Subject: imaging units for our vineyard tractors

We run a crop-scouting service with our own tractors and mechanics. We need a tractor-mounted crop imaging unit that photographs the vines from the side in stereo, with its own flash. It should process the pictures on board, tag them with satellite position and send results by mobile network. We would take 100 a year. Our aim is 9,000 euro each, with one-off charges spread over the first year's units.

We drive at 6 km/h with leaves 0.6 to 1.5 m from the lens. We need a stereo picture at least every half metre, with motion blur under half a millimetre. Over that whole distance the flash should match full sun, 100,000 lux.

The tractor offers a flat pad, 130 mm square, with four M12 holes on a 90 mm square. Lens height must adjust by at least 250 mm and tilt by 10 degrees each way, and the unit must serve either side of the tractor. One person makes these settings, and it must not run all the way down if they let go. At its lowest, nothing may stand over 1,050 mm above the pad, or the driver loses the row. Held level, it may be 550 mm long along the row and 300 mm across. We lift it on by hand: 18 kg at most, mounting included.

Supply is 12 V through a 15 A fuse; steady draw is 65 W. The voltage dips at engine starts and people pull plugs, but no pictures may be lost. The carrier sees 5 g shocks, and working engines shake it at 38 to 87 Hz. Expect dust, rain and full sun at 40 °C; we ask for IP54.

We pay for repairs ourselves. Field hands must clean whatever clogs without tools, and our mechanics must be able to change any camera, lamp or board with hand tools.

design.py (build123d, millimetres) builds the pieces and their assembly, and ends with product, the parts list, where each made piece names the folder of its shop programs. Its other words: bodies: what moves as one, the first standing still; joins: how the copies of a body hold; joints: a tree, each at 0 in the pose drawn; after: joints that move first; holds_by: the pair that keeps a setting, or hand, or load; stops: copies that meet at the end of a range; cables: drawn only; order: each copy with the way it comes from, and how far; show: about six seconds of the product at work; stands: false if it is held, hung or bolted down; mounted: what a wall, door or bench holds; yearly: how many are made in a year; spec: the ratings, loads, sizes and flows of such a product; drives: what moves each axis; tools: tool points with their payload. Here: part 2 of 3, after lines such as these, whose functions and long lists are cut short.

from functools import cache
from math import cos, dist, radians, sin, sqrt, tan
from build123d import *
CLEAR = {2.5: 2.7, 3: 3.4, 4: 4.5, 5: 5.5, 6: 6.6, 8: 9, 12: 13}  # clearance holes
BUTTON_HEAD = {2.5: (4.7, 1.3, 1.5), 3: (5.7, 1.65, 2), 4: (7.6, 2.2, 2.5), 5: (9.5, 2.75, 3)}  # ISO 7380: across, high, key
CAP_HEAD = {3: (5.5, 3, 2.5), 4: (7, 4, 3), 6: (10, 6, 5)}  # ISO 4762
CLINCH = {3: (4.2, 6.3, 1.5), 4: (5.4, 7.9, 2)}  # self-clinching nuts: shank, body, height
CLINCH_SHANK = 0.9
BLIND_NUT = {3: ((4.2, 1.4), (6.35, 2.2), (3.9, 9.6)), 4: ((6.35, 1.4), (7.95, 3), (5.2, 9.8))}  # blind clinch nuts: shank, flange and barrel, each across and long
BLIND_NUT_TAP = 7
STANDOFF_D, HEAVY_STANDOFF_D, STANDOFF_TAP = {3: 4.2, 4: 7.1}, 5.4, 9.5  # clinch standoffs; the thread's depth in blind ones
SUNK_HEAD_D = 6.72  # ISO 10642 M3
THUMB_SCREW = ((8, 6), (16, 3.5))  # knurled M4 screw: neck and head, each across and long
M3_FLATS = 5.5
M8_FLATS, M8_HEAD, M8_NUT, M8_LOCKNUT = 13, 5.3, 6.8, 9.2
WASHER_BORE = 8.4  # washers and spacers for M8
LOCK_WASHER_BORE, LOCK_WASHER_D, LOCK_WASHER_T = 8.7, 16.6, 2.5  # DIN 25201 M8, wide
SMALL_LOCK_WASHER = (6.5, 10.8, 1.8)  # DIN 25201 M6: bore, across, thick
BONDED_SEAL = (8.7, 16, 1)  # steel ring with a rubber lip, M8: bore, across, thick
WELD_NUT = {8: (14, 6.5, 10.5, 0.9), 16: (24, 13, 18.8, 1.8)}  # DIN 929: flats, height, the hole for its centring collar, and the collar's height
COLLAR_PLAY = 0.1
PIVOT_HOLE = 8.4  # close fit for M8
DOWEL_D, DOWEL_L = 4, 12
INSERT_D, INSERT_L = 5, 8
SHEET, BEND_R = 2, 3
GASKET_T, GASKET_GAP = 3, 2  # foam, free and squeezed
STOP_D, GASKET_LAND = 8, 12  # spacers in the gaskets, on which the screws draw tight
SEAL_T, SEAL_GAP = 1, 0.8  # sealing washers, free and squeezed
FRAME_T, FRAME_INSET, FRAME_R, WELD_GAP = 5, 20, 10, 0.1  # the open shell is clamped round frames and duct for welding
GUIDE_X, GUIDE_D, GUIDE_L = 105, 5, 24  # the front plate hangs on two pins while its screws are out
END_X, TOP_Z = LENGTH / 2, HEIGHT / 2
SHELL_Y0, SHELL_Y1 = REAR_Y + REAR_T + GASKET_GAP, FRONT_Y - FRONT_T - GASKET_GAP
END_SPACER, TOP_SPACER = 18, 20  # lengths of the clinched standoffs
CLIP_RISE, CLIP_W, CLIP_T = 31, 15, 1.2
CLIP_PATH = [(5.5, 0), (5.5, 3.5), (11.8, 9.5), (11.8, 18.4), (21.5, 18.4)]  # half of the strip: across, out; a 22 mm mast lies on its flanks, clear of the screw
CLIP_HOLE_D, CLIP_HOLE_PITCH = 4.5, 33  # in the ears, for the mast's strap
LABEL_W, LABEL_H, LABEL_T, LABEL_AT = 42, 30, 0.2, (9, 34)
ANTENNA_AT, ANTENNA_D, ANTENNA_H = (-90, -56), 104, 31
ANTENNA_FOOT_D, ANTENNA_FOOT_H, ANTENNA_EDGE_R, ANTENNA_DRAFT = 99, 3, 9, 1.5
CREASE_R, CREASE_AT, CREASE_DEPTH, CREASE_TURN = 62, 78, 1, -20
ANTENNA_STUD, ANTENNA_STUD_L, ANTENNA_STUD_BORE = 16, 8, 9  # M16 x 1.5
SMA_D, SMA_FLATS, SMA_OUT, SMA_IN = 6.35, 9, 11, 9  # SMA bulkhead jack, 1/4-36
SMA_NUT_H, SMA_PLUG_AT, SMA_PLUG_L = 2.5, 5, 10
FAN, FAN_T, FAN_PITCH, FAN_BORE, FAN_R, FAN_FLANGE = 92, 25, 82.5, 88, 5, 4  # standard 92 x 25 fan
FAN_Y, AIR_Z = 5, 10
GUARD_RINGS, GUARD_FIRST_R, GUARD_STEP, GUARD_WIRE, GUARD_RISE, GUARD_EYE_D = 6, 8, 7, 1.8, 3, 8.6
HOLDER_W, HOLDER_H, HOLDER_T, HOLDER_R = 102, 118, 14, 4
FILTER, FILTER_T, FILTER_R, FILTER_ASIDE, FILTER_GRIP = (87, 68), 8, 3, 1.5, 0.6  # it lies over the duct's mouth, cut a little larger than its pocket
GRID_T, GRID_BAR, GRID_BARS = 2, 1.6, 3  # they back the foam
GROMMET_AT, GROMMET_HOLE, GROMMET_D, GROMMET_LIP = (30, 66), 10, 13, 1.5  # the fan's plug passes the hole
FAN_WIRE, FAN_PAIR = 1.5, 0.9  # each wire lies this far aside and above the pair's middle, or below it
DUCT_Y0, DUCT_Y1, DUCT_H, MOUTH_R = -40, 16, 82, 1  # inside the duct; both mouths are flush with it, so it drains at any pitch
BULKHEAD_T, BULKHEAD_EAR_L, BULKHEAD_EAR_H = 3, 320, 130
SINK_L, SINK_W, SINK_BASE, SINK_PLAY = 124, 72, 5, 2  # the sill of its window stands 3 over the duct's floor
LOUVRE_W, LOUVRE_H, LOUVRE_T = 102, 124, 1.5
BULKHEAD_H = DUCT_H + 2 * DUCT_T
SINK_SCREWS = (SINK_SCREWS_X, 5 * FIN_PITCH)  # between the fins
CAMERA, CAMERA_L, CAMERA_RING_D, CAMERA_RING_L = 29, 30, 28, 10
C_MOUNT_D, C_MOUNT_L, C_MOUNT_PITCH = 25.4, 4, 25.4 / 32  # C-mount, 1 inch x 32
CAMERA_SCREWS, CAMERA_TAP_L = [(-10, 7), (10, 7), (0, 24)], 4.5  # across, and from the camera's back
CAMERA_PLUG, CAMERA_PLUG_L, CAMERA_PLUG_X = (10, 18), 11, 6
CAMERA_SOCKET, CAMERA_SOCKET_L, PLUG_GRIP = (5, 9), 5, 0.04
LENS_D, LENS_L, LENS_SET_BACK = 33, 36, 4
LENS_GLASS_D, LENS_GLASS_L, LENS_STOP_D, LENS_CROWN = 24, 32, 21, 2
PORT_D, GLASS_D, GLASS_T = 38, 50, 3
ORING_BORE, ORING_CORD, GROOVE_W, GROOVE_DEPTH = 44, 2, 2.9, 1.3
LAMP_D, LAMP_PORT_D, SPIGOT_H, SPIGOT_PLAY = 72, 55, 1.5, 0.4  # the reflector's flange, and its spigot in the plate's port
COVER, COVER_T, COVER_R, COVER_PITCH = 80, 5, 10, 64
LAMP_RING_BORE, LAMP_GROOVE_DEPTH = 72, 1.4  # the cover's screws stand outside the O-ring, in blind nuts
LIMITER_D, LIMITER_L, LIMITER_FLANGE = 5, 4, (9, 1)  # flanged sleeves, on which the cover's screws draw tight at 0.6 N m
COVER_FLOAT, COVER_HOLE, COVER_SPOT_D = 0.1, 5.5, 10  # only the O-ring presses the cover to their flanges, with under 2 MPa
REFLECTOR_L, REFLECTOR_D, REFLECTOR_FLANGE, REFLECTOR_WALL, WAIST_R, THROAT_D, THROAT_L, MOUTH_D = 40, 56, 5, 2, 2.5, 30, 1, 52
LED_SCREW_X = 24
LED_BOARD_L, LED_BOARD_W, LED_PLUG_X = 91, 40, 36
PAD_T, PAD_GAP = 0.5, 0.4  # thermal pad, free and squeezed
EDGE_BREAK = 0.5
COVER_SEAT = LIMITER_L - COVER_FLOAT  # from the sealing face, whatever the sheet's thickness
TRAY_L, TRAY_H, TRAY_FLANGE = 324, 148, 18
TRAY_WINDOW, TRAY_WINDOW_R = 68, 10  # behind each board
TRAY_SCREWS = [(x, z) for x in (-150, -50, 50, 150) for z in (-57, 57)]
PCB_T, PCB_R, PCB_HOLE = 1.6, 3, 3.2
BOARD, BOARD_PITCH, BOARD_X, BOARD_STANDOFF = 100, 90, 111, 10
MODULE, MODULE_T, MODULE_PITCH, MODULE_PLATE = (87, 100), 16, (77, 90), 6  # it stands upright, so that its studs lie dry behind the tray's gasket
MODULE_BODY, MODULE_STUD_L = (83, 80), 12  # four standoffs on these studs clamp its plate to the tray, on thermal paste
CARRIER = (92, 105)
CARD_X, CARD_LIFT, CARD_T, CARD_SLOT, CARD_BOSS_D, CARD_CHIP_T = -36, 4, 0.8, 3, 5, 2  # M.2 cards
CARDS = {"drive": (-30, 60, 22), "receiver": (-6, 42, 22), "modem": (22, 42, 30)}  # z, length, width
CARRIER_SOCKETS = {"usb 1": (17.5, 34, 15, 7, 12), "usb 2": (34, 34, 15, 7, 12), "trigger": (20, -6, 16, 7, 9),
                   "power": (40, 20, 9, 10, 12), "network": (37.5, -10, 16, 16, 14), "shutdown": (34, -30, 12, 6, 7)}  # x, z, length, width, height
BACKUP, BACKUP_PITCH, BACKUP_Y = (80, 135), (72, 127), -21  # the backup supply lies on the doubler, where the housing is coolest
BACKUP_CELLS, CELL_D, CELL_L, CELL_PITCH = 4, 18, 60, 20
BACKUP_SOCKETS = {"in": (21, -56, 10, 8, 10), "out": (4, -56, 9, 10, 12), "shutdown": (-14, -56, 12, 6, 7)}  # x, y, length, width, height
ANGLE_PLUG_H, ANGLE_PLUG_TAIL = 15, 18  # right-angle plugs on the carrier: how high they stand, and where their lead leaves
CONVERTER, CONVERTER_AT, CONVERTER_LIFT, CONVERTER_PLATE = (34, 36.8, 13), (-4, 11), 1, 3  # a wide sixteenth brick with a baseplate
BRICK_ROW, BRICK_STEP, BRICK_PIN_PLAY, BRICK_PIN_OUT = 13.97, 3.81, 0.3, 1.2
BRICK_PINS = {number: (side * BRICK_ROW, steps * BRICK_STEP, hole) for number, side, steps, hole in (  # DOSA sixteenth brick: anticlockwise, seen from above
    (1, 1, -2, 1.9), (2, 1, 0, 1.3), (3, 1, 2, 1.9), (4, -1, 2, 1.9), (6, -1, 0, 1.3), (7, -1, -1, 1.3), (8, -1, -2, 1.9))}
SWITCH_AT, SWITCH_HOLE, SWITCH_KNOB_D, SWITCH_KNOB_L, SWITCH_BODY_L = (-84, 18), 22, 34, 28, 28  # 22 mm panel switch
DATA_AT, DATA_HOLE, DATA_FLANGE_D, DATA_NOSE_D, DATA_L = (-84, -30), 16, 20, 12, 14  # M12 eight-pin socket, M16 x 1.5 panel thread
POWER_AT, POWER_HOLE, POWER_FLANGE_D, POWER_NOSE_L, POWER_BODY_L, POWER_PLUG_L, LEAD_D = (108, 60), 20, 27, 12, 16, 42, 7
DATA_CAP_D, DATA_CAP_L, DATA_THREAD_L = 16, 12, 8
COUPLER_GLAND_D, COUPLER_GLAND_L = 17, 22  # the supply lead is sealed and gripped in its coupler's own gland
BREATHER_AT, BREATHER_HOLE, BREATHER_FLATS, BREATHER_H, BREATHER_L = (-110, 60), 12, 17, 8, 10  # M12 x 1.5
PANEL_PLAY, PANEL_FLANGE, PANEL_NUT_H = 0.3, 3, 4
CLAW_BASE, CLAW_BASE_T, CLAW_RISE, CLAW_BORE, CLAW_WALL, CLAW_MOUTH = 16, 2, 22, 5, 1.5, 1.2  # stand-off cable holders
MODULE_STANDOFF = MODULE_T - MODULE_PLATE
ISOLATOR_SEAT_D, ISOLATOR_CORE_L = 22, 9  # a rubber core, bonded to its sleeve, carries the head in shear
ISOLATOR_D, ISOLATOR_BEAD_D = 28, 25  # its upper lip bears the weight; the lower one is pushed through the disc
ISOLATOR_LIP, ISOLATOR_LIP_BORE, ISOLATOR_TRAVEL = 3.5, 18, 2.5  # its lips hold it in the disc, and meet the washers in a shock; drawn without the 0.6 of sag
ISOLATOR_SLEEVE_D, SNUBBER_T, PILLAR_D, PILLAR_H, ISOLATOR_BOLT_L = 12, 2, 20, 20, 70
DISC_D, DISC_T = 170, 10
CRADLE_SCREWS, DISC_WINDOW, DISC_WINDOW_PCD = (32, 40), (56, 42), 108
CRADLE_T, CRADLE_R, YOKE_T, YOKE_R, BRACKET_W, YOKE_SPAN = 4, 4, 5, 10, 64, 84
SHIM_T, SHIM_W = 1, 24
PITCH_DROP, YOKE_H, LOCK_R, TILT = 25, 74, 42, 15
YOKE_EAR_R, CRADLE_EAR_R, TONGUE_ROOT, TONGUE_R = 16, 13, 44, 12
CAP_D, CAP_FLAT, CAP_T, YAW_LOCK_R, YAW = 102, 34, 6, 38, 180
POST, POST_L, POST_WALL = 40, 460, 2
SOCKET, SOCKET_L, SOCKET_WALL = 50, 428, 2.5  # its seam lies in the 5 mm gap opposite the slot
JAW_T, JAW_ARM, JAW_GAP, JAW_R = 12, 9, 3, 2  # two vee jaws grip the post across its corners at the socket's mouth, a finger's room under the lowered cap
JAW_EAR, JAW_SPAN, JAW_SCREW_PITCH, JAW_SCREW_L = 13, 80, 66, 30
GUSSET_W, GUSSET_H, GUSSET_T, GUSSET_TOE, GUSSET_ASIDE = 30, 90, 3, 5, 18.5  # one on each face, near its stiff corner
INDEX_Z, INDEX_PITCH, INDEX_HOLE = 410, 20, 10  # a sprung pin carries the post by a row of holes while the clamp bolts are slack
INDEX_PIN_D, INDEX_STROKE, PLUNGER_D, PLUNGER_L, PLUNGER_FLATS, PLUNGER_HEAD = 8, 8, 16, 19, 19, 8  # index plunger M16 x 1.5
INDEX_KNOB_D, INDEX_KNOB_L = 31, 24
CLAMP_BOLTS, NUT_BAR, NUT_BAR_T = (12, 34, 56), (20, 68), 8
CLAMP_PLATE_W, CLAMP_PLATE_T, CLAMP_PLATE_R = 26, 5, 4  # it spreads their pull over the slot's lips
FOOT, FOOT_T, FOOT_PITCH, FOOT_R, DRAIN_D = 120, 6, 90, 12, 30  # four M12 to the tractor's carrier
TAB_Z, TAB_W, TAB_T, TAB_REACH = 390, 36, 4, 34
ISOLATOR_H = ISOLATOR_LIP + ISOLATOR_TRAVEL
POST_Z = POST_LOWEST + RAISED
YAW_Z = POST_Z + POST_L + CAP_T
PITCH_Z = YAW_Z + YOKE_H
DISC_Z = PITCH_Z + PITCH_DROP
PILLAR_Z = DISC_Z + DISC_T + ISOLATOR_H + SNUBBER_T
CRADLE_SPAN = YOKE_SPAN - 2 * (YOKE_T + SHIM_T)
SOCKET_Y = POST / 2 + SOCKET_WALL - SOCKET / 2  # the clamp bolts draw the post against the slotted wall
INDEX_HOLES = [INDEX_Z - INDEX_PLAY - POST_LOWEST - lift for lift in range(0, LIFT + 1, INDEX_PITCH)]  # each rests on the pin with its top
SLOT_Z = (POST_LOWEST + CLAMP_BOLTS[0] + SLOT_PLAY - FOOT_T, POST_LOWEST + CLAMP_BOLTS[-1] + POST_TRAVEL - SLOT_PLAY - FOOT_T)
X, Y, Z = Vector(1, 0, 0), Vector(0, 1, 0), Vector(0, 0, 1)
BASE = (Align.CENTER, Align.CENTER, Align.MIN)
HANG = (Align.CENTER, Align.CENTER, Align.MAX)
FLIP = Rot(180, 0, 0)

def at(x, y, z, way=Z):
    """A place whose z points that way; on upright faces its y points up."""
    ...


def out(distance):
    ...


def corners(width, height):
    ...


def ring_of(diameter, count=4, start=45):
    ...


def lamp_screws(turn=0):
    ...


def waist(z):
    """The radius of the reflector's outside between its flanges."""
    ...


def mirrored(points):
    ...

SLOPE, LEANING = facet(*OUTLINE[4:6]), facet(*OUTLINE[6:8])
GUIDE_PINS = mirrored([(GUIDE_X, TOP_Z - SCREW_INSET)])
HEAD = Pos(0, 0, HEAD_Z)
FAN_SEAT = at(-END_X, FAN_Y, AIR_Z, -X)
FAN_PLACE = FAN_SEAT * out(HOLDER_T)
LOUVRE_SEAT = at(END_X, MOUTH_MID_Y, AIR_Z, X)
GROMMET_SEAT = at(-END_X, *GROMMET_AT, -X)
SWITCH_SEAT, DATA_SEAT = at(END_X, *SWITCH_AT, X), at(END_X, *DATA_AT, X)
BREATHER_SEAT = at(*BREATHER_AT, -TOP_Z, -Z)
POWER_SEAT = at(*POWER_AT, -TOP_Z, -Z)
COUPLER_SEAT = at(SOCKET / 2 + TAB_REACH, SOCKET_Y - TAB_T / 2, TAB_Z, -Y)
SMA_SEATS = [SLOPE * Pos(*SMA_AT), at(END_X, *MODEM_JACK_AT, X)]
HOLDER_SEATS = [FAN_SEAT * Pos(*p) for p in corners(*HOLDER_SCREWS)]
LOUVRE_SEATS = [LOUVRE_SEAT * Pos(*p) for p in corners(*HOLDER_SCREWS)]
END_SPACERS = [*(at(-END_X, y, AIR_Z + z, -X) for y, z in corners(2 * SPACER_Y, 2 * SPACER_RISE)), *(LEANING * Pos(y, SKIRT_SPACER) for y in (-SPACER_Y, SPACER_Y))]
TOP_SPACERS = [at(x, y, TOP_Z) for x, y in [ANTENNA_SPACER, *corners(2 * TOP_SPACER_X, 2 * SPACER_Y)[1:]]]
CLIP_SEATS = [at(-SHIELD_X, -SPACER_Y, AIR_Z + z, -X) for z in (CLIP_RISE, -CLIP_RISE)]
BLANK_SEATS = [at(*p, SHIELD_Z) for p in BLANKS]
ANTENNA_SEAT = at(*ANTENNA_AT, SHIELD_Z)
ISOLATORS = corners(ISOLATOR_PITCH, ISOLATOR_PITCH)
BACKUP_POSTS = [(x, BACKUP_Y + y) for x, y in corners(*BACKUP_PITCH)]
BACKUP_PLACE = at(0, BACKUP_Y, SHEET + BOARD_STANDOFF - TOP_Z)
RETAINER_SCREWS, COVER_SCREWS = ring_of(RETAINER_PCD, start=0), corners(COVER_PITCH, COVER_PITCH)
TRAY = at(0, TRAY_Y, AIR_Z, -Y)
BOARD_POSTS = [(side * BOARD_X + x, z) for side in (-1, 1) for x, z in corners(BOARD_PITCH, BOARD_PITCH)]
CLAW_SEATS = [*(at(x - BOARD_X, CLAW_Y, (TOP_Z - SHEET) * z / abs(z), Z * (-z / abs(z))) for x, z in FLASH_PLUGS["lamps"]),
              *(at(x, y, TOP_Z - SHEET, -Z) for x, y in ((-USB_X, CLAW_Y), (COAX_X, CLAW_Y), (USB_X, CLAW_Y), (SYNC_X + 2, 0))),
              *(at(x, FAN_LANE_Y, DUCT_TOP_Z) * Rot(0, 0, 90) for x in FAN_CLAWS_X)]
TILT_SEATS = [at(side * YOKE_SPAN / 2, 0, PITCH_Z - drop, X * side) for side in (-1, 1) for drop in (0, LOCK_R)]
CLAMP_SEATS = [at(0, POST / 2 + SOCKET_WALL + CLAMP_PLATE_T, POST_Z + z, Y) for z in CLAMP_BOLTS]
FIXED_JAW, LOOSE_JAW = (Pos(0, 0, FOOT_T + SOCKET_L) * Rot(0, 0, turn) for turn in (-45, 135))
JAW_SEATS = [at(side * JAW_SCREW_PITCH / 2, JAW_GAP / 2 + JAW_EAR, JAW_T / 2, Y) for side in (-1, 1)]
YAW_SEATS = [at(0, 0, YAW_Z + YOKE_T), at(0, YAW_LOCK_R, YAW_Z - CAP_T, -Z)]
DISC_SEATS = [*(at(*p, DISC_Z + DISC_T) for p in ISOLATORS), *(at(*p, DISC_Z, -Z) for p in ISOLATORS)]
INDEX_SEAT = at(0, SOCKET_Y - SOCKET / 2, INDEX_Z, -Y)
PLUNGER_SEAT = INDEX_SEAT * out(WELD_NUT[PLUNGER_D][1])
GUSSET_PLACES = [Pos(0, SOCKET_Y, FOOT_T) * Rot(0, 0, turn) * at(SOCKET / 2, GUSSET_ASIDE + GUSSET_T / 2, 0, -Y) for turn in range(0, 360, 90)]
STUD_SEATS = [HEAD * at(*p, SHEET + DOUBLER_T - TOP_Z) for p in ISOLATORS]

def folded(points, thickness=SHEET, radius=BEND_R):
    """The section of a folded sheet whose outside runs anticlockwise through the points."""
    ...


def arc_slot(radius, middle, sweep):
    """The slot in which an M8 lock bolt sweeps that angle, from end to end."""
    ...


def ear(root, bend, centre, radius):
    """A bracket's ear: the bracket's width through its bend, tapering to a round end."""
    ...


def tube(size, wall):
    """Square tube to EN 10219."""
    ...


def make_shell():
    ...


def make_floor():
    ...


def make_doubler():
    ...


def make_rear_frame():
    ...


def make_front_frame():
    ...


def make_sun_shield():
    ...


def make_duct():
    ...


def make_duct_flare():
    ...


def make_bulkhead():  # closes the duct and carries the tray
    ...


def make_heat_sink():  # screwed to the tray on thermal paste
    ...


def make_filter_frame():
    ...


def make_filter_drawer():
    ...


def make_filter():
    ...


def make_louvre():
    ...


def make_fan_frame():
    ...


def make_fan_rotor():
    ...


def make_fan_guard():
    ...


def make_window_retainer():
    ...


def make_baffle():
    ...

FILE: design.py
def make_reflector():
    neck, top, spigot = REFLECTOR_L - REFLECTOR_FLANGE, REFLECTOR_L + SPIGOT_H, (LAMP_PORT_D - SPIGOT_PLAY) / 2
    roots = [(waist(z), z) for z in (REFLECTOR_FLANGE, neck)]
    with BuildPart() as reflector:
        with BuildSketch(Plane.XZ) as section:
            Polygon((THROAT_D / 2, 0), (REFLECTOR_D / 2 - EDGE_BREAK, 0), (REFLECTOR_D / 2, EDGE_BREAK), (REFLECTOR_D / 2, REFLECTOR_FLANGE), *roots,
                    (LAMP_D / 2, neck), (LAMP_D / 2, REFLECTOR_L - EDGE_BREAK), (LAMP_D / 2 - EDGE_BREAK, REFLECTOR_L), (spigot, REFLECTOR_L),
                    (spigot, top - EDGE_BREAK), (spigot - EDGE_BREAK, top), (MOUTH_D / 2, top), (THROAT_D / 2, THROAT_L), align=None)
            fillet([section.vertices().sort_by_distance((*p, 0))[0] for p in roots], WAIST_R)
        revolve(axis=Axis.Z)
        with Locations(*[(*p, REFLECTOR_L) for p in lamp_screws()], (-LED_SCREW_X, 0), (LED_SCREW_X, 0)):
            Hole(3 / 2, REFLECTOR_FLANGE + 1)
    return reflector.part


def make_lamp_cover():
    with BuildPart() as cover:
        with BuildSketch():
            RectangleRounded(COVER, COVER, COVER_R)
        extrude(amount=COVER_T)
        with Locations(*[(*p, COVER_T) for p in COVER_SCREWS]):
            CounterBoreHole(COVER_HOLE / 2, COVER_SPOT_D / 2, COVER_T - COVER_SEAT)
    return cover.part


def make_lamp_sleeve():
    with BuildPart() as sleeve:
        Cylinder(LIMITER_D / 2, LIMITER_L, align=BASE)
        with Locations(out(LIMITER_L)):
            Cylinder(LIMITER_FLANGE[0] / 2, LIMITER_FLANGE[1], align=BASE)
        Hole(CLEAR[3] / 2)
    return sleeve.part


def make_thermal_pad():  # insulates the board from its reflector, which takes its heat
    with BuildPart() as pad:
        with BuildSketch():
            Circle(REFLECTOR_D / 2)
            Rectangle(REFLECTOR_D, LED_BOARD_W, mode=Mode.INTERSECT)
        extrude(amount=PAD_T)
        Hole(THROAT_D / 2)
        with Locations((-LED_SCREW_X, 0), (LED_SCREW_X, 0)):
            Hole(CLEAR[3] / 2)
    return pad.part


def make_led_board():
    with BuildPart() as board:
        with BuildSketch():
            RectangleRounded(LED_BOARD_L, LED_BOARD_W, PCB_R)
        extrude(amount=PCB_T)
        with Locations((-LED_SCREW_X, 0), (LED_SCREW_X, 0)):
            Hole(PCB_HOLE / 2)
    return board.part


def make_camera():
    with BuildPart() as camera:
        with BuildSketch():
            RectangleRounded(CAMERA, CAMERA, 1.5)
        extrude(amount=CAMERA_L)
        Cylinder(CAMERA_RING_D / 2, CAMERA_L + CAMERA_RING_L, align=BASE)
        with Locations(out(CAMERA_L + CAMERA_RING_L)):
            Hole(C_MOUNT_D / 2, C_MOUNT_L + 2)
        with Locations(*[at(x, -CAMERA / 2, z, -Y) for x, z in CAMERA_SCREWS]):
            Hole(3 / 2, CAMERA_TAP_L)
        with Locations((-CAMERA_PLUG_X, 0), (CAMERA_PLUG_X, 0)):  # keyed sockets: data and trigger
            Box(*CAMERA_SOCKET, CAMERA_SOCKET_L, align=BASE, mode=Mode.SUBTRACT)
    return camera.part


def make_camera_plug():
    with BuildPart() as plug:
        with BuildSketch():
            RectangleRounded(*CAMERA_PLUG, 2)
        extrude(amount=-CAMERA_PLUG_L)
        Box(CAMERA_SOCKET[0] + PLUG_GRIP, CAMERA_SOCKET[1] + PLUG_GRIP, CAMERA_SOCKET_L - 0.5, align=BASE)
    return plug.part


def make_lens():
    with BuildPart() as lens:
        Cylinder(LENS_D / 2 - 1.5, LENS_L, align=BASE)
        with Locations(*[out(LENS_L * k / 6) for k in (1, 3, 5)]):  # iris, focus and filter rings
            Cylinder(LENS_D / 2, LENS_L / 6, align=BASE)
        Cylinder(C_MOUNT_D / 2, C_MOUNT_L, align=HANG)
        Hole(LENS_STOP_D / 2)
        Cylinder(LENS_GLASS_D / 2, LENS_GLASS_L, align=BASE, mode=Mode.SUBTRACT)
    return lens.part


def make_lens_glass():
    radius, rim, crown = LENS_GLASS_D / 2, (LENS_STOP_D / 2 - EDGE_BREAK, LENS_GLASS_L), (0, LENS_GLASS_L + LENS_CROWN)
    with BuildPart() as glass:
        with BuildSketch(Plane.XZ):
            with BuildLine():
                Polyline(crown, (0, 0), (radius, 0), (radius, LENS_GLASS_L), rim)
                TangentArc(crown, rim, tangent=(1, 0))
            make_face()
        revolve(axis=Axis.Z)
    return glass.part


def make_window():
    with BuildPart() as glass:
        Cylinder(GLASS_D / 2, GLASS_T, align=BASE)
    return glass.part


# ---------------------------------------------------------------- electronics
def make_tray():
    with BuildPart() as tray:
        with BuildSketch(Plane.YZ):
            add(folded([(-TRAY_H / 2, TRAY_FLANGE), (-TRAY_H / 2, 0), (TRAY_H / 2, 0), (TRAY_H / 2, TRAY_FLANGE)]))
        extrude(amount=TRAY_L / 2, both=True)
        with BuildSketch():
            with GridLocations(2 * BOARD_X, 0, 2, 1):
                RectangleRounded(TRAY_WINDOW, TRAY_WINDOW, TRAY_WINDOW_R)
        extrude(amount=SHEET, mode=Mode.SUBTRACT)
        for points, diameter in ((TRAY_SCREWS, CLEAR[4]), (BOARD_POSTS, STANDOFF_D[3]), (corners(*MODULE_PITCH), 3), (corners(*SINK_SCREWS), CLEAR[3])):
            with Locations(*points):
                Hole(diameter / 2)
    return tray.part


def make_tray_gasket():
    with BuildPart() as gasket:
        with BuildSketch():
            RectangleRounded(BULKHEAD_EAR_L, BULKHEAD_EAR_H, FRAME_R / 2)
            RectangleRounded(SINK_L + 2 * SINK_PLAY, SINK_W + 2 * SINK_PLAY, SINK_PLAY, mode=Mode.SUBTRACT)
            with GridLocations(SINK_L + 2 * (SINK_PLAY + GASKET_LAND) + BOARD, 0, 2, 1):
                RectangleRounded(BOARD, BULKHEAD_H, SINK_PLAY, mode=Mode.SUBTRACT)
        extrude(amount=GASKET_T)
        with Locations(*TRAY_SCREWS):
            Hole(STOP_D / 2)
    return gasket.part


def make_cable_holder():
    with BuildPart() as holder:
        with BuildSketch(Plane.XZ):
            Rectangle(2 * CLAW_WALL, CLAW_RISE, align=(Align.CENTER, Align.MIN))
            with Locations((0, CLAW_RISE)):
                Circle(CLAW_BORE / 2 + CLAW_WALL)
                Circle(CLAW_BORE / 2, mode=Mode.SUBTRACT)
                Rectangle(CLAW_MOUTH, CLAW_BORE, align=(Align.CENTER, Align.MIN), mode=Mode.SUBTRACT)
        extrude(amount=CLAW_BORE / 2, both=True)
        Box(CLAW_BASE, CLAW_BASE, CLAW_BASE_T, align=BASE)
    return holder.part


def make_flash_driver():
    with BuildPart() as board:
        with BuildSketch():
            RectangleRounded(BOARD, BOARD, PCB_R)
        extrude(amount=PCB_T)
        with GridLocations(BOARD_PITCH, BOARD_PITCH, 2, 2):
            Hole(PCB_HOLE / 2)
    return board.part


def make_power_board():  # the flash driver's blank, with holes for the converter's pins
    with BuildPart() as board:
        add(make_flash_driver())
        for x, y, hole in BRICK_PINS.values():
            with Locations(Pos(*CONVERTER_AT) * Pos(x, y)):
                Hole(hole / 2)
    return board.part


def make_converter():
    length, width, height = CONVERTER
    with BuildPart() as converter:
        with Locations(out(height)):
            Box(length, width, CONVERTER_PLATE, align=HANG)
            Box(length - 2, width - 2, height - CONVERTER_LIFT, align=HANG)
        for x, y, hole in BRICK_PINS.values():
            with Locations((x, y)):
                Cylinder(hole / 2 + EDGE_BREAK, CONVERTER_LIFT, align=BASE)
                Cylinder((hole - BRICK_PIN_PLAY) / 2, PCB_T + BRICK_PIN_OUT, align=HANG)
    return converter.part


def make_backup_supply():
    with BuildPart() as supply:
        with BuildSketch():
            RectangleRounded(*BACKUP, PCB_R)
        extrude(amount=PCB_T)
        with Locations(*corners(*BACKUP_PITCH)):
            Hole(PCB_HOLE / 2)
        with Locations(out(CELL_D / 2 + PCB_T / 2)), GridLocations(0, CELL_PITCH, 1, BACKUP_CELLS):  # its capacitors lie bedded in glue
            Cylinder(CELL_D / 2, CELL_L, rotation=(0, 90, 0))
        for x, y, length, width, height in BACKUP_SOCKETS.values():
            with Locations((x, y, PCB_T)):
                Box(length, width, height, align=BASE)
            with Locations((x, y, PCB_T + height)):
                Box(length - 2, width - 2, height / 2, align=HANG, mode=Mode.SUBTRACT)
    return supply.part


def make_computer():
    with BuildPart() as module:
        with BuildSketch():
            RectangleRounded(*MODULE, PCB_R)
        extrude(amount=MODULE_PLATE)
        Box(*MODULE_BODY, MODULE_T, align=BASE)
        with Locations(*corners(*MODULE_PITCH)):
            Hole(CLEAR[3] / 2)
    return module.part


def make_carrier():
    with BuildPart() as carrier:
        with BuildSketch():
            RectangleRounded(*CARRIER, PCB_R)
        extrude(amount=PCB_T)
        with Locations(*corners(*MODULE_PITCH)):
            Hole(PCB_HOLE / 2)
        for x, y, length, width, height in CARRIER_SOCKETS.values():
            with Locations((x, y, PCB_T)):
                Box(length, width, height, align=BASE)
            with Locations((x, y, PCB_T + height)):
                Box(length - 2, width - 2, height / 2, align=HANG, mode=Mode.SUBTRACT)
        for y, length, width in CARDS.values():
            with Locations((CARD_X, y, PCB_T)):
                Box(2 * CARD_SLOT, width, CARD_LIFT + 2, align=BASE)
            with Locations((CARD_X + CARD_SLOT, y, PCB_T + CARD_LIFT)):
                Box(2 * CARD_SLOT, width, CARD_T, align=BASE, mode=Mode.SUBTRACT)
            with Locations((CARD_X + length - CARD_SLOT, y, PCB_T)):
                Cylinder(CARD_BOSS_D / 2, CARD_LIFT, align=BASE)
                Cylinder(2.5 / 2, CARD_LIFT, align=BASE, mode=Mode.SUBTRACT)
    return carrier.part


def make_angle_plug(name):  # its lead leaves along y
    _, _, length, width, height = CARRIER_SOCKETS[name]
    with BuildPart() as plug:
        with BuildSketch():
            with Locations((0, -width / 2)):
                RectangleRounded(length, ANGLE_PLUG_TAIL + width / 2, 2, align=(Align.CENTER, Align.MIN))
        extrude(amount=ANGLE_PLUG_H)
        Box(length - 2 + PLUG_GRIP, width - 2 + PLUG_GRIP, height / 2 - 0.5, align=HANG)
    return plug.part


def make_card(name):
    _, length, width = CARDS[name]
    with BuildPart() as card:
        with Locations((length / 2, 0)):
            Box(length, width, CARD_T, align=BASE)
            Box(length - 16, width - 3, CARD_T + CARD_CHIP_T, align=BASE)
        with Locations((length - CARD_SLOT, 0)):
            Hole(CLEAR[2.5] / 2)
    return card.part


# ---------------------------------------------------------------- fittings on the skin
def make_antenna():
    with BuildPart() as antenna:
        with Locations(out(ANTENNA_FOOT_H)):
            Cone(ANTENNA_D / 2, ANTENNA_D / 2 - ANTENNA_DRAFT, ANTENNA_H - ANTENNA_FOOT_H, align=BASE)
        fillet(antenna.edges().sort_by(Axis.Z)[-1], ANTENNA_EDGE_R)
        with Locations(*[(*p, ANTENNA_H - CREASE_DEPTH) for p in ring_of(2 * CREASE_AT, 2, CREASE_TURN)]):
            Cylinder(CREASE_R, ANTENNA_H, align=BASE, mode=Mode.SUBTRACT)
        Cylinder(ANTENNA_FOOT_D / 2, ANTENNA_FOOT_H, align=BASE)
        Cylinder(ANTENNA_STUD / 2, ANTENNA_STUD_L, align=HANG)
        Cylinder(ANTENNA_STUD_BORE / 2, ANTENNA_STUD_L, align=HANG, mode=Mode.SUBTRACT)
    return antenna.part


def make_clip():
    with BuildPart() as clip:
        with BuildSketch(Plane.XZ):
            with BuildLine():
                FilletPolyline(*[(x, z + CLIP_T / 2) for x, z in mirrored(CLIP_PATH[::-1])], radius=CLIP_T)
                offset(amount=CLIP_T / 2)
            make_face()
        extrude(amount=CLIP_W / 2, both=True)
        Hole(CLEAR[4] / 2, 2 * CLIP_T)
        with GridLocations(CLIP_HOLE_PITCH, 0, 2, 1):
            Hole(CLIP_HOLE_D / 2)
    return clip.part


def make_label():
    with BuildPart() as label:
        with BuildSketch():
            RectangleRounded(LABEL_W, LABEL_H, 2)
        extrude(amount=LABEL_T)
    return label.part


def make_sma_jack():
    with BuildPart() as jack:
        Cylinder(SMA_D / 2, SMA_OUT, align=BASE)
        Cylinder(SMA_D / 2, SHEET + SEAL_GAP, align=HANG)
        with BuildSketch(Plane.XY.offset(-SHEET - SEAL_GAP)):
            RegularPolygon(SMA_FLATS / 2, 6, major_radius=False)
        extrude(amount=-2)
        Cylinder(2, SMA_IN, align=HANG)
    return jack.part


def make_sma_plug():
    with BuildPart() as plug:
        with BuildSketch():
            RegularPolygon(SMA_FLATS / 2, 6, major_radius=False)
        extrude(amount=SMA_PLUG_L / 2)
        Cylinder(SMA_FLATS / 2 - 0.3, SMA_PLUG_L, align=BASE)
        Hole(SMA_D / 2, SMA_OUT - SMA_PLUG_AT)
    return plug.part


def make_grommet():
    with BuildPart() as grommet:
        Cylinder(GROMMET_HOLE / 2, SHEET, align=HANG)
        with Locations(out(0), out(-SHEET - GROMMET_LIP)):
            Cylinder(GROMMET_D / 2, GROMMET_LIP, align=BASE)
        with Locations((-FAN_PAIR, FAN_PAIR), (FAN_PAIR, -FAN_PAIR)):
            Hole(FAN_WIRE / 2)
    return grommet.part


def make_switch():
    with BuildPart() as switch:
        Cylinder(SWITCH_KNOB_D / 2, SWITCH_KNOB_L, align=BASE)
        fillet(switch.edges().sort_by(Axis.Z)[-1], SWITCH_KNOB_D / 5)
        Cylinder(SWITCH_HOLE / 2, SWITCH_BODY_L / 2, align=HANG)
        Cylinder(SWITCH_HOLE / 2 - 1.5, SWITCH_BODY_L, align=HANG)
    return switch.part


def make_panel_socket(thread, flange, nose, nose_length, body):
    with BuildPart() as socket:
        Cylinder(flange / 2, PANEL_FLANGE, align=BASE)
        Cylinder(nose / 2, nose_length, align=BASE)
        Cylinder(thread / 2, body, align=HANG)
        with Locations(out(nose_length)):
            Hole(nose / 2 - 2, nose_length / 2)
    return socket.part


def make_supply_coupler():
    with BuildPart() as coupler:
        add(make_panel_socket(POWER_HOLE, POWER_FLANGE_D, POWER_HOLE, POWER_NOSE_L, POWER_BODY_L))
        Cylinder(COUPLER_GLAND_D / 2, POWER_BODY_L + COUPLER_GLAND_L, align=HANG)
        fillet(coupler.edges().sort_by(Axis.Z)[0], (COUPLER_GLAND_D - LEAD_D) / 3)
    return coupler.part


def make_data_cap():
    with BuildPart() as cap:
        Cylinder(DATA_CAP_D / 2, DATA_CAP_L, align=BASE)
        chamfer(cap.edges().sort_by(Axis.Z)[-1], 1)
        Hole(DATA_NOSE_D / 2, DATA_THREAD_L)
    return cap.part


def make_power_plug():
    with BuildPart() as plug:
        Cylinder(POWER_FLANGE_D / 2, POWER_PLUG_L / 3, align=BASE)
        Cone(POWER_HOLE / 2 + 2, LEAD_D, POWER_PLUG_L, align=BASE)
        Hole(POWER_HOLE / 2, POWER_NOSE_L - PANEL_FLANGE)
    return plug.part


def make_breather():
    with BuildPart() as breather:
        with BuildSketch():
            RegularPolygon(BREATHER_FLATS / 2, 6, major_radius=False)
        extrude(amount=PANEL_FLANGE)
        Cylinder(BREATHER_FLATS / 2 - EDGE_BREAK, BREATHER_H, align=BASE)
        Cylinder(BREATHER_HOLE / 2, BREATHER_L, align=HANG)
        Cylinder(BREATHER_HOLE / 4, BREATHER_L, align=HANG, mode=Mode.SUBTRACT)
    return breather.part


# ---------------------------------------------------------------- mount
def make_mount_disc():
    with BuildPart() as disc:
        Cylinder(DISC_D / 2, DISC_T, align=BASE)
        with Locations(*ISOLATORS):
            Hole(ISOLATOR_SEAT_D / 2)
        with Locations(*corners(*CRADLE_SCREWS)):
            Hole(6 / 2)
        with BuildSketch():  # windows lighten and drain it
            with PolarLocations(DISC_WINDOW_PCD / 2, 4):
                SlotOverall(*DISC_WINDOW, rotation=90)
        extrude(amount=DISC_T, mode=Mode.SUBTRACT)
    return disc.part


def make_cradle():  # about the pitch axis
    half, tip = CRADLE_SPAN / 2, -LOCK_R - CRADLE_EAR_R - 1
    with BuildPart() as cradle:
        with BuildSketch(Plane.XZ):
            add(folded([(half, tip), (half, PITCH_DROP), (-half, PITCH_DROP), (-half, tip)], CRADLE_T, CRADLE_R))
        extrude(amount=BRACKET_W / 2, both=True)
        with BuildSketch(Plane.YZ):
            add(ear(PITCH_DROP, CRADLE_T + CRADLE_R, -LOCK_R, CRADLE_EAR_R))
        extrude(amount=YOKE_SPAN, both=True, mode=Mode.INTERSECT)
        with Locations(at(0, 0, 0, X), at(0, 0, -LOCK_R, X)):
            Hole(WELD_NUT[8][2] / 2)
        with Locations(*corners(*CRADLE_SCREWS)):
            Hole(CLEAR[6] / 2)
    return cradle.part


def make_yoke():
    half, tip = YOKE_SPAN / 2, YOKE_H + YOKE_EAR_R + 1
    with BuildPart() as yoke:
        with BuildSketch(Plane.XZ):
            add(folded([(-half, tip), (-half, 0), (half, 0), (half, tip)], YOKE_T, YOKE_R))
        extrude(amount=BRACKET_W / 2, both=True)
        with BuildSketch(Plane.YZ):
            add(ear(0, YOKE_T + YOKE_R, YOKE_H, YOKE_EAR_R))
            with Locations((0, YOKE_H)):
                Circle(PIVOT_HOLE / 2, mode=Mode.SUBTRACT)
                add(arc_slot(LOCK_R, 270, 2 * TILT), mode=Mode.SUBTRACT)
        extrude(amount=YOKE_SPAN, both=True, mode=Mode.INTERSECT)
        with BuildSketch() as tongue:  # carries the yaw lock
            Polygon(*mirrored([(TONGUE_ROOT / 2, 0), (TONGUE_ROOT / 2, BRACKET_W / 2), (TONGUE_R, YAW_LOCK_R + TONGUE_R)]), align=None)
            fillet(tongue.vertices().group_by(Axis.Y)[-1], TONGUE_R / 2)
        extrude(amount=YOKE_T)
        Hole(PIVOT_HOLE / 2)
        with Locations((0, YAW_LOCK_R)):
            Hole(WELD_NUT[8][2] / 2)
    return yoke.part


def make_tilt_shim():
    with BuildPart() as shim:
        with BuildSketch():
            SlotCenterToCenter(LOCK_R, SHIM_W, rotation=90)
        extrude(amount=SHIM_T)
        with GridLocations(0, LOCK_R, 1, 2):
            Hole(CLEAR[8] / 2)
    return shim.part


def make_post_cap():
    with BuildPart() as cap:
        with BuildSketch():
            Circle(CAP_D / 2)
            with Locations((CAP_FLAT, 0)):
                Rectangle(CAP_D, CAP_D, align=(Align.MIN, Align.CENTER), mode=Mode.SUBTRACT)
            add(arc_slot(YAW_LOCK_R, 90 + YAW / 2, YAW), mode=Mode.SUBTRACT)
        extrude(amount=CAP_T)
        Hole(WELD_NUT[8][2] / 2)
    return cap.part


def make_post():
    with BuildPart() as post:
        extrude(tube(POST, POST_WALL), POST_L)
        with Locations(*[at(0, POST / 2, z, Y) for z in CLAMP_BOLTS]):
            Hole(CLEAR[8] / 2, 2 * POST_WALL)
        with Locations(*[at(0, -POST / 2, z, -Y) for z in INDEX_HOLES]):
            Hole(INDEX_HOLE / 2, 2 * POST_WALL)
    return post.part


def make_nut_bar():
    with BuildPart() as bar:
        Box(*NUT_BAR, NUT_BAR_T, align=(Align.CENTER, Align.MIN, Align.MIN))
        with Locations(*[(0, y) for y in CLAMP_BOLTS]):
            Hole(8 / 2)
    return bar.part


def make_clamp_plate():
    with BuildPart() as plate:
        with BuildSketch():
            RectangleRounded(CLAMP_PLATE_W, NUT_BAR[1], CLAMP_PLATE_R, align=(Align.CENTER, Align.MIN))
        extrude(amount=CLAMP_PLATE_T)
        with Locations(*[(0, y) for y in CLAMP_BOLTS]):
            Hole(CLEAR[8] / 2)
    return plate.part


def vee_jaw(hole):
    """Half of the clamp round the post, whose corner points along y."""
    with BuildPart() as jaw:
        with BuildSketch() as plan:
            with Locations((0, JAW_GAP / 2)):
                Rectangle(JAW_SPAN, JAW_EAR, align=(Align.CENTER, Align.MIN))
            RectangleRounded(POST + 2 * JAW_ARM, POST + 2 * JAW_ARM, JAW_ARM, rotation=45)
            RectangleRounded(POST, POST, JAW_R, rotation=45, mode=Mode.SUBTRACT)
            with Locations((0, JAW_GAP / 2)):
                Rectangle(JAW_SPAN, JAW_SPAN, align=(Align.CENTER, Align.MIN), mode=Mode.INTERSECT)
            fillet(plan.vertices().filter_by(lambda corner: abs(corner.X) > JAW_SPAN / 2 - EDGE_BREAK), 2 * EDGE_BREAK)
        extrude(amount=JAW_T)
        with Locations(*JAW_SEATS):
            Hole(hole / 2)
    return jaw.part


def make_fixed_jaw():
    return vee_jaw(6)


def make_loose_jaw():
    return vee_jaw(CLEAR[6])


def make_socket():
    with BuildPart() as socket:
        extrude(tube(SOCKET, SOCKET_WALL), SOCKET_L)
        with BuildSketch(at(0, SOCKET / 2, sum(SLOT_Z) / 2, Y)):
            SlotCenterToCenter(SLOT_Z[1] - SLOT_Z[0], CLEAR[8], rotation=90)
        extrude(amount=-SOCKET_WALL, mode=Mode.SUBTRACT)
        with Locations(at(0, -SOCKET / 2, INDEX_Z - FOOT_T, -Y)):
            Hole(WELD_NUT[PLUNGER_D][2] / 2, 2 * SOCKET_WALL)
    return socket.part


def make_gusset():  # its heel is cut away over the socket's own weld
    with BuildPart() as gusset:
        with BuildSketch():
            Polygon((GUSSET_TOE, 0), (GUSSET_W, 0), (GUSSET_W, GUSSET_TOE), (GUSSET_TOE, GUSSET_H), (0, GUSSET_H), (0, GUSSET_TOE), align=None)
        extrude(amount=GUSSET_T)
    return gusset.part


def make_index_plunger():
    with BuildPart() as body:
        with BuildSketch():
            RegularPolygon(PLUNGER_FLATS / 2, 6, major_radius=False)
        extrude(amount=PLUNGER_HEAD)
        Cylinder(PLUNGER_D / 2, PLUNGER_L, align=HANG)
        Hole(INDEX_PIN_D / 2 + 0.03)
    return body.part

def make_index_pin():
    with BuildPart() as pin:
        with Locations(out(PLUNGER_HEAD)):
            Cylinder(INDEX_PIN_D / 2, PLUNGER_HEAD + PLUNGER_L + INDEX_STROKE, align=HANG)
            Cylinder(PLUNGER_FLATS / 2, INDEX_KNOB_L, align=BASE)
        with Locations(out(PLUNGER_HEAD + INDEX_KNOB_L)):
            Cylinder(INDEX_KNOB_D / 2, INDEX_KNOB_L / 3, align=HANG)
        fillet(pin.edges().sort_by(Axis.Z)[-1], INDEX_KNOB_L / 6)
        chamfer(pin.edges().sort_by(Axis.Z)[0], 1)
    return pin.part


def make_lead_tab():
    with BuildPart() as tab:
        with BuildSketch() as plan:
            Rectangle(TAB_REACH + TAB_W / 2, TAB_W, align=(Align.MIN, Align.CENTER))
            fillet(plan.vertices().group_by(Axis.X)[-1], FOOT_R)
        extrude(amount=TAB_T)
        with Locations((TAB_REACH, 0)):
            Hole((POWER_HOLE + PANEL_PLAY) / 2)
    return tab.part


def make_foot():
    with BuildPart() as foot:
        with BuildSketch():
            RectangleRounded(FOOT, FOOT, FOOT_R)
        extrude(amount=FOOT_T)
        Hole(DRAIN_D / 2)
        with GridLocations(FOOT_PITCH, FOOT_PITCH, 2, 2):
            Hole(CLEAR[12] / 2)
    return foot.part


def make_isolator():
    sleeve, bore, seat, end = ISOLATOR_SLEEVE_D / 2, ISOLATOR_LIP_BORE / 2, ISOLATOR_SEAT_D / 2, DISC_T / 2 + ISOLATOR_LIP
    upper, lower = ([(sleeve, ISOLATOR_CORE_L / 2), (bore, ISOLATOR_CORE_L / 2), (bore, end), (lip / 2, end), (lip / 2, DISC_T / 2), (seat, DISC_T / 2)]
                    for lip in (ISOLATOR_D, ISOLATOR_BEAD_D))
    with BuildPart() as isolator:
        with BuildSketch(Plane.XZ):
            Polygon(*upper, *((r, -z) for r, z in reversed(lower)), align=None)
        revolve(axis=Axis.Z)
    return isolator.part


# ---------------------------------------------------------------- standard parts
@cache
def make_button_screw(d, length):
    across, high, key = BUTTON_HEAD[d]
    with BuildPart() as screw:
        with BuildSketch(Plane.XZ):
            with BuildLine():
                Polyline((0.2 * across, high), (0, high), (0, -length), (d / 2, -length), (d / 2, 0), (across / 2, 0), (across / 2, 0.15 * high))
                RadiusArc((0.2 * across, high), (across / 2, 0.15 * high), 0.6 * across)
            make_face()
        revolve(axis=Axis.Z)
        with BuildSketch(Plane.XY.offset(high)):
            RegularPolygon(key / 2, 6, major_radius=False)
        extrude(amount=-0.6 * high, mode=Mode.SUBTRACT)
    return screw.part


@cache
def make_cap_screw(d, length):
    across, high, key = CAP_HEAD[d]
    with BuildPart() as screw:
        Cylinder(across / 2, high, align=BASE)
        Cylinder(d / 2, length, align=HANG)
        with BuildSketch(Plane.XY.offset(high)):
            RegularPolygon(key / 2, 6, major_radius=False)
        extrude(amount=-0.55 * high, mode=Mode.SUBTRACT)
    return screw.part


@cache
def make_bolt(length):
    with BuildPart() as bolt:
        with BuildSketch():
            RegularPolygon(M8_FLATS / 2, 6, major_radius=False)
        extrude(amount=M8_HEAD)
        Cylinder(8 / 2, length, align=HANG)
    return bolt.part


@cache
def make_nut(d, flats, height, collar=0):
    with BuildPart() as nut:
        with BuildSketch():
            RegularPolygon(flats / 2, 6, major_radius=False)
        extrude(amount=height)
        if collar:
            Cylinder(0.45 * flats, collar, align=BASE)
        Hole(d / 2)
    return nut.part


@cache
def make_weld_nut(d):
    flats, height, hole, collar = WELD_NUT[d]
    with BuildPart() as nut:
        with BuildSketch():
            RegularPolygon(flats / 2, 6, major_radius=False)
        extrude(amount=height)
        Cylinder((hole - COLLAR_PLAY) / 2, collar, align=HANG)
        Hole(d / 2)
    return nut.part


@cache
def make_sleeve(bore, across, height):
    """A washer, a standoff or a spacer."""
    with BuildPart() as sleeve:
        Cylinder(across / 2, height, align=BASE)
        Hole(bore / 2)
    return sleeve.part


@cache
def make_blind_standoff(d, across, length):
    with BuildPart() as standoff:
        Cylinder(across / 2, length, align=BASE)
        with Locations(out(length)):
            Hole(d / 2, STANDOFF_TAP)
    return standoff.part


@cache
def make_blind_nut(d):
    with BuildPart() as nut:
        for (across, length), align in zip(BLIND_NUT[d], (HANG, BASE, BASE)):
            Cylinder(across / 2, length, align=align)
        with Locations(out(-BLIND_NUT[d][0][1])):
            Hole(d / 2, BLIND_NUT_TAP)
    return nut.part


@cache
def make_sunk_screw(length):
    with BuildPart() as screw:
        Cone(3 / 2, SUNK_HEAD_D / 2, (SUNK_HEAD_D - 3) / 2, align=HANG)
        Cylinder(3 / 2, length, align=HANG)
        with BuildSketch():
            RegularPolygon(BUTTON_HEAD[3][2] / 2, 6, major_radius=False)
        extrude(amount=-1.1, mode=Mode.SUBTRACT)
    return screw.part


@cache
def make_thumb_screw(length):
    (neck, rise), (across, high) = THUMB_SCREW
    with BuildPart() as screw:
        Cylinder(neck / 2, rise, align=BASE)
        with Locations(out(rise)):
            Cylinder(across / 2, high, align=BASE)
        Cylinder(4 / 2, length, align=HANG)
    return screw.part


def make_insert():
    with BuildPart() as insert:
        Cylinder(INSERT_D / 2, INSERT_L, align=HANG)
        Hole(4 / 2)
    return insert.part


@cache
def make_clinch_nut(d):
    shank, across, high = CLINCH[d]
    with BuildPart() as nut:
        Cylinder(across / 2, high, align=BASE)
        Cylinder(shank / 2, CLINCH_SHANK, align=HANG)
        Hole(d / 2)
    return nut.part


@cache
def make_stud(d, length):
    with BuildPart() as stud:
        Cylinder(d / 2, length, align=BASE)
        chamfer(stud.edges().sort_by(Axis.Z)[-1], 0.35)
    return stud.part


@cache
def make_dowel(d, length):
    with BuildPart() as dowel:
        Cylinder(d / 2, length, align=BASE)
        chamfer(dowel.edges().filter_by(GeomType.CIRCLE), 0.4)
    return dowel.part


def make_oring(bore):
    with BuildPart() as ring:
        Torus((bore + ORING_CORD) / 2, ORING_CORD / 2)
    return ring.part


if __name__ == "__main__":
    inside = out(-SHEET) * FLIP  # on the inner face of a wall
    washer = make_sleeve(WASHER_BORE, ISOLATOR_D, SNUBBER_T)
    lock_washer, on_lock_washer = make_sleeve(LOCK_WASHER_BORE, LOCK_WASHER_D, LOCK_WASHER_T), out(LOCK_WASHER_T)
    stop, shim, holder = make_sleeve(CLEAR[4], STOP_D, GASKET_GAP), make_tilt_shim(), make_cable_holder()
    sealing, on_seal = out((SEAL_GAP - SEAL_T) / 2), out(SEAL_GAP)
    weld_nut, locknut = make_weld_nut(8), make_nut(8, M8_FLATS, M8_NUT, M8_LOCKNUT)
    gusset, flare, usb_plug = make_gusset(), make_duct_flare(), make_angle_plug("usb 1")
    isolator, insert, clip, sma_jack, dowel = make_isolator(), make_insert(), make_clip(), make_sma_jack(), make_dowel(DOWEL_D, DOWEL_L)
    oring, window, retainer, baffle = make_oring(ORING_BORE), make_window(), make_window_retainer(), make_baffle()
    camera, lens, lens_glass, camera_plug, sma_plug = make_camera(), make_lens(), make_lens_glass(), make_camera_plug(), make_sma_plug()
    reflector, cover, lamp_ring, lamp_sleeve = make_reflector(), make_lamp_cover(), make_oring(LAMP_RING_BORE), make_lamp_sleeve()
    led_board, thermal_pad = make_led_board(), make_thermal_pad()
    assembly = Compound(children=[
        Pos(0, SOCKET_Y, 0) * make_foot(),  # Foot-1
        Pos(0, SOCKET_Y, FOOT_T) * make_socket(),  # Socket-1
        *[p * gusset for p in GUSSET_PLACES],  # Gusset
        at(SOCKET / 2, SOCKET_Y + TAB_T / 2, TAB_Z, -Y) * make_lead_tab(),  # Lead tab-1
        INDEX_SEAT * make_weld_nut(PLUNGER_D),  # Index nut-1
        PLUNGER_SEAT * make_index_plunger(),  # Index plunger-1
        PLUNGER_SEAT * make_index_pin(),  # Index pin-1
        Pos(0, 0, POST_Z) * make_post(),  # Post-1
        at(0, POST / 2 - POST_WALL, POST_Z, -Y) * make_nut_bar(),  # Nut bar-1
        Pos(0, 0, YAW_Z - CAP_T) * make_post_cap(),  # Post cap-1
        at(0, 0, YAW_Z - CAP_T, -Z) * weld_nut,  # Cap nut-1
        at(0, POST / 2 + SOCKET_WALL, POST_Z, Y) * make_clamp_plate(),  # Clamp plate-1
        *[p * lock_washer for p in CLAMP_SEATS],  # Clamp washer
        *[p * on_lock_washer * make_bolt(20) for p in CLAMP_SEATS],  # Clamp bolt
        FIXED_JAW * make_fixed_jaw(),  # Fixed jaw-1
        LOOSE_JAW * make_loose_jaw(),  # Loose jaw-1
        *[LOOSE_JAW * p * make_sleeve(*SMALL_LOCK_WASHER) for p in JAW_SEATS],  # Jaw washer
        *[LOOSE_JAW * p * out(SMALL_LOCK_WASHER[2]) * make_cap_screw(6, JAW_SCREW_L) for p in JAW_SEATS],  # Jaw screw
        Pos(0, 0, YAW_Z) * make_yoke(),  # Yoke-1
        *[p * lock_washer for p in YAW_SEATS],  # Yaw washer
        YAW_SEATS[0] * on_lock_washer * make_bolt(25),  # Yaw pivot bolt-1
        YAW_SEATS[1] * on_lock_washer * make_bolt(25),  # Yaw lock bolt-1
        Pos(0, YAW_LOCK_R, YAW_Z + YOKE_T) * weld_nut,  # Yoke nut-1
        Pos(0, 0, PITCH_Z) * make_cradle(),  # Cradle-1
        *[p * out(-YOKE_T - SHIM_T - CRADLE_T) * FLIP * weld_nut for p in TILT_SEATS],  # Cradle nut
        *[at(side * CRADLE_SPAN / 2, 0, PITCH_Z - LOCK_R / 2, X * side) * shim for side in (-1, 1)],  # Tilt shim
        *[p * lock_washer for p in TILT_SEATS],  # Tilt washer
        *[p * on_lock_washer * make_bolt(25) for p in TILT_SEATS],  # Tilt bolt
        Pos(0, 0, DISC_Z) * make_mount_disc(),  # Mount disc-1
        *[at(*p, DISC_Z - CRADLE_T, -Z) * make_cap_screw(6, 14) for p in corners(*CRADLE_SCREWS)],  # Disc screw
        *[Pos(*p, DISC_Z + DISC_T / 2) * isolator for p in ISOLATORS],  # Isolator
        *[Pos(*p, DISC_Z - ISOLATOR_H) * make_sleeve(WASHER_BORE, ISOLATOR_SLEEVE_D, DISC_T + 2 * ISOLATOR_H) for p in ISOLATORS],  # Isolator sleeve
        *[p * out(ISOLATOR_H) * washer for p in DISC_SEATS],  # Isolator washer
        *[Pos(*p, PILLAR_Z) * make_sleeve(WASHER_BORE, PILLAR_D, PILLAR_H) for p in ISOLATORS],  # Pillar
        *[Pos(*p, PILLAR_Z + PILLAR_H) * washer for p in ISOLATORS],  # Stud washer
        *[at(*p, DISC_Z - ISOLATOR_H - SNUBBER_T, -Z) * make_bolt(ISOLATOR_BOLT_L) for p in ISOLATORS],  # Isolator bolt
        *[p * make_sleeve(*BONDED_SEAL) for p in STUD_SEATS],  # Stud seal
        *[p * out(BONDED_SEAL[2]) * locknut for p in STUD_SEATS],  # Stud nut
        HEAD * make_shell(),  # Shell-1
        HEAD * out(-TOP_Z) * make_floor(),  # Floor-1
        HEAD * out(SHEET - TOP_Z) * make_doubler(),  # Doubler-1
        *[HEAD * Pos(*p, SHEET - TOP_Z) * make_sleeve(3, STANDOFF_D[3], BOARD_STANDOFF) for p in BACKUP_POSTS],  # Backup standoff
        HEAD * BACKUP_PLACE * make_backup_supply(),  # Backup supply-1
        *[HEAD * BACKUP_PLACE * Pos(*p, PCB_T) * make_button_screw(3, 8) for p in corners(*BACKUP_PITCH)],  # Backup screw
        HEAD * at(0, SHELL_Y0, 0, Y) * make_rear_frame(),  # Rear frame-1
        HEAD * at(0, SHELL_Y1, 0, -Y) * make_front_frame(),  # Front frame-1
        *[HEAD * at(x, SHELL_Y1 - FRAME_T, z, Y) * make_dowel(GUIDE_D, GUIDE_L) for x, z in GUIDE_PINS],  # Guide pin
        HEAD * out(AIR_Z) * make_duct(),  # Duct-1
        *[HEAD * out(AIR_Z) * Rot(0, turn, 0) * flare for turn in (180, 0)],  # Duct flare
        HEAD * at(0, DUCT_Y0, AIR_Z, -Y) * make_bulkhead(),  # Bulkhead-1
        *[HEAD * at(x, DUCT_Y0, AIR_Z + z, Y) * make_clinch_nut(4) for x, z in TRAY_SCREWS],  # Tray nut
        *[HEAD * p * out(-SHEET) * make_blind_standoff(4, STANDOFF_D[4], END_SPACER) for p in END_SPACERS],  # End spacer
        *[HEAD * p * inside * make_blind_nut(4) for p in HOLDER_SEATS + LOUVRE_SEATS],  # Shell nut
        *[HEAD * p * holder for p in CLAW_SEATS],  # Cable holder
        HEAD * SLOPE * Pos(*LABEL_AT) * make_label(),  # Label-1
        *[HEAD * p * sma_jack for p in SMA_SEATS],  # Antenna jack
        *[HEAD * p * out(-SHEET - (SEAL_T + SEAL_GAP) / 2) * make_sleeve(SMA_D, SMA_FLATS, SEAL_T) for p in SMA_SEATS],  # Jack seal
        *[HEAD * p * make_nut(SMA_D, SMA_FLATS, SMA_NUT_H) for p in SMA_SEATS],  # Jack nut
        *[HEAD * p * out(SMA_PLUG_AT) * sma_plug for p in SMA_SEATS],  # Antenna plug
        HEAD * GROMMET_SEAT * make_grommet(),  # Grommet-1
        HEAD * SWITCH_SEAT * sealing * make_sleeve(SWITCH_HOLE, SWITCH_KNOB_D - 4, SEAL_T),  # Switch seal-1
        HEAD * SWITCH_SEAT * on_seal * make_switch(),  # Main switch-1
        HEAD * SWITCH_SEAT * inside * make_nut(SWITCH_HOLE, 26, PANEL_NUT_H),  # Switch nut-1
        HEAD * DATA_SEAT * sealing * make_sleeve(DATA_HOLE, DATA_FLANGE_D, SEAL_T),  # Data seal-1
        HEAD * DATA_SEAT * on_seal * make_panel_socket(DATA_HOLE, DATA_FLANGE_D, DATA_NOSE_D, DATA_L, DATA_L),  # Data socket-1
        HEAD * DATA_SEAT * inside * make_nut(DATA_HOLE, 19, PANEL_NUT_H),  # Data nut-1
        HEAD * DATA_SEAT * out(SEAL_GAP + DATA_L - DATA_THREAD_L) * make_data_cap(),  # Data cap-1
        HEAD * BREATHER_SEAT * sealing * make_sleeve(BREATHER_HOLE, BREATHER_FLATS, SEAL_T),  # Breather seal-1
        HEAD * BREATHER_SEAT * on_seal * make_breather(),  # Breather-1
        HEAD * BREATHER_SEAT * inside * make_nut(BREATHER_HOLE, BREATHER_FLATS, PANEL_NUT_H),  # Breather nut-1
        HEAD * POWER_SEAT * sealing * make_sleeve(POWER_HOLE, POWER_FLANGE_D, SEAL_T),  # Power seal-1
        HEAD * POWER_SEAT * on_seal * make_panel_socket(POWER_HOLE, POWER_FLANGE_D, POWER_HOLE, POWER_NOSE_L, POWER_BODY_L),  # Power socket-1
        HEAD * POWER_SEAT * out(SEAL_GAP + PANEL_FLANGE) * make_power_plug(),  # Power plug-1
        COUPLER_SEAT * make_supply_coupler(),  # Supply coupler-1
        *[p * make_nut(POWER_HOLE, 24, PANEL_NUT_H) for p in (HEAD * POWER_SEAT * inside, COUPLER_SEAT * out(-TAB_T) * FLIP)],  # Power nut
        HEAD * LOUVRE_SEAT * make_louvre(),  # Louvre-1
        *[HEAD * p * out(LOUVRE_T) * make_button_screw(4, 8) for p in LOUVRE_SEATS[2:]],  # Louvre screw
        *[HEAD * p * out(LOUVRE_T) * make_thumb_screw(8) for p in LOUVRE_SEATS[:2]],  # Thumb screw
        HEAD * FAN_SEAT * Pos(FILTER_ASIDE, 0, GRID_T) * make_filter(),  # Filter-1
        HEAD * FAN_SEAT * make_filter_drawer(),  # Filter drawer-1
        HEAD * FAN_SEAT * make_filter_frame(),  # Filter frame-1
        *[HEAD * FAN_PLACE * Pos(*p) * insert for p in corners(FAN_PITCH, FAN_PITCH)],  # Insert
        *[HEAD * p * out(HOLDER_T) * make_button_screw(4, 20) for p in HOLDER_SEATS],  # Frame screw
        HEAD * FAN_PLACE * make_fan_frame(),  # Fan frame-1
        HEAD * FAN_PLACE * make_fan_rotor(),  # Fan rotor-1
        HEAD * FAN_PLACE * out(FAN_T) * make_fan_guard(),  # Fan guard-1
        *[HEAD * FAN_PLACE * Pos(*p, FAN_T + GUARD_WIRE) * make_button_screw(4, 35) for p in corners(FAN_PITCH, FAN_PITCH)],  # Fan screw
        HEAD * make_sun_shield(),  # Sun shield-1
        *[HEAD * p * out(-SHEET) * make_blind_standoff(3, HEAVY_STANDOFF_D, TOP_SPACER) for p in TOP_SPACERS],  # Top spacer
        *[HEAD * p * out(TOP_SPACER) * make_sunk_screw(8) for p in TOP_SPACERS],  # Top screw
        *[HEAD * p * out(END_SPACER) * make_button_screw(4, 10) for p in END_SPACERS],  # Shield screw
        *[HEAD * p * inside * make_clinch_nut(3) for p in BLANK_SEATS],  # Accessory nut
        *[HEAD * p * make_button_screw(3, 6) for p in BLANK_SEATS],  # Blanking screw
        *[HEAD * p * inside * make_clinch_nut(4) for p in CLIP_SEATS],  # Clip nut
        *[HEAD * p * clip for p in CLIP_SEATS],  # Clip
        *[HEAD * p * out(CLIP_T) * make_button_screw(4, 8) for p in CLIP_SEATS],  # Clip screw
        HEAD * ANTENNA_SEAT * make_antenna(),  # Antenna-1
        HEAD * ANTENNA_SEAT * inside * make_nut(ANTENNA_STUD, 20, PANEL_NUT_H),  # Antenna nut-1
        HEAD * TRAY * out(-GASKET_GAP) * make_tray_gasket(),  # Tray gasket-1
        *[HEAD * TRAY * Pos(*p, -GASKET_GAP) * stop for p in TRAY_SCREWS],  # Tray spacer
        HEAD * TRAY * make_tray(),  # Tray-1
        *[HEAD * TRAY * Pos(*p, SHEET) * make_cap_screw(4, 10) for p in TRAY_SCREWS],  # Tray screw
        HEAD * TRAY * FLIP * make_heat_sink(),  # Heat sink-1
        *[HEAD * TRAY * Pos(*p, SHEET) * make_button_screw(3, 8) for p in corners(*SINK_SCREWS)],  # Sink screw
        *[HEAD * TRAY * Pos(*p) * make_sleeve(3, STANDOFF_D[3], BOARD_STANDOFF) for p in BOARD_POSTS],  # Board standoff
        *[HEAD * TRAY * Pos(*p) * make_stud(3, MODULE_STUD_L) for p in corners(*MODULE_PITCH)],  # Computer stud
        *[HEAD * TRAY * Pos(*p, SHEET + MODULE_PLATE) * make_nut(3, M3_FLATS, MODULE_STANDOFF) for p in corners(*MODULE_PITCH)],  # Computer standoff
        HEAD * TRAY * Pos(BOARD_X, 0, BOARD_STANDOFF) * make_power_board(),  # Power board-1
        HEAD * TRAY * Pos(BOARD_X, 0, BOARD_STANDOFF + PCB_T) * Pos(*CONVERTER_AT) * make_converter(),  # Converter-1
        HEAD * TRAY * Pos(-BOARD_X, 0, BOARD_STANDOFF) * make_flash_driver(),  # Flash driver-1
        *[HEAD * TRAY * Pos(*p, BOARD_STANDOFF + PCB_T) * make_button_screw(3, 8) for p in BOARD_POSTS],  # Board screw
        HEAD * TRAY * out(SHEET) * make_computer(),  # Computer-1
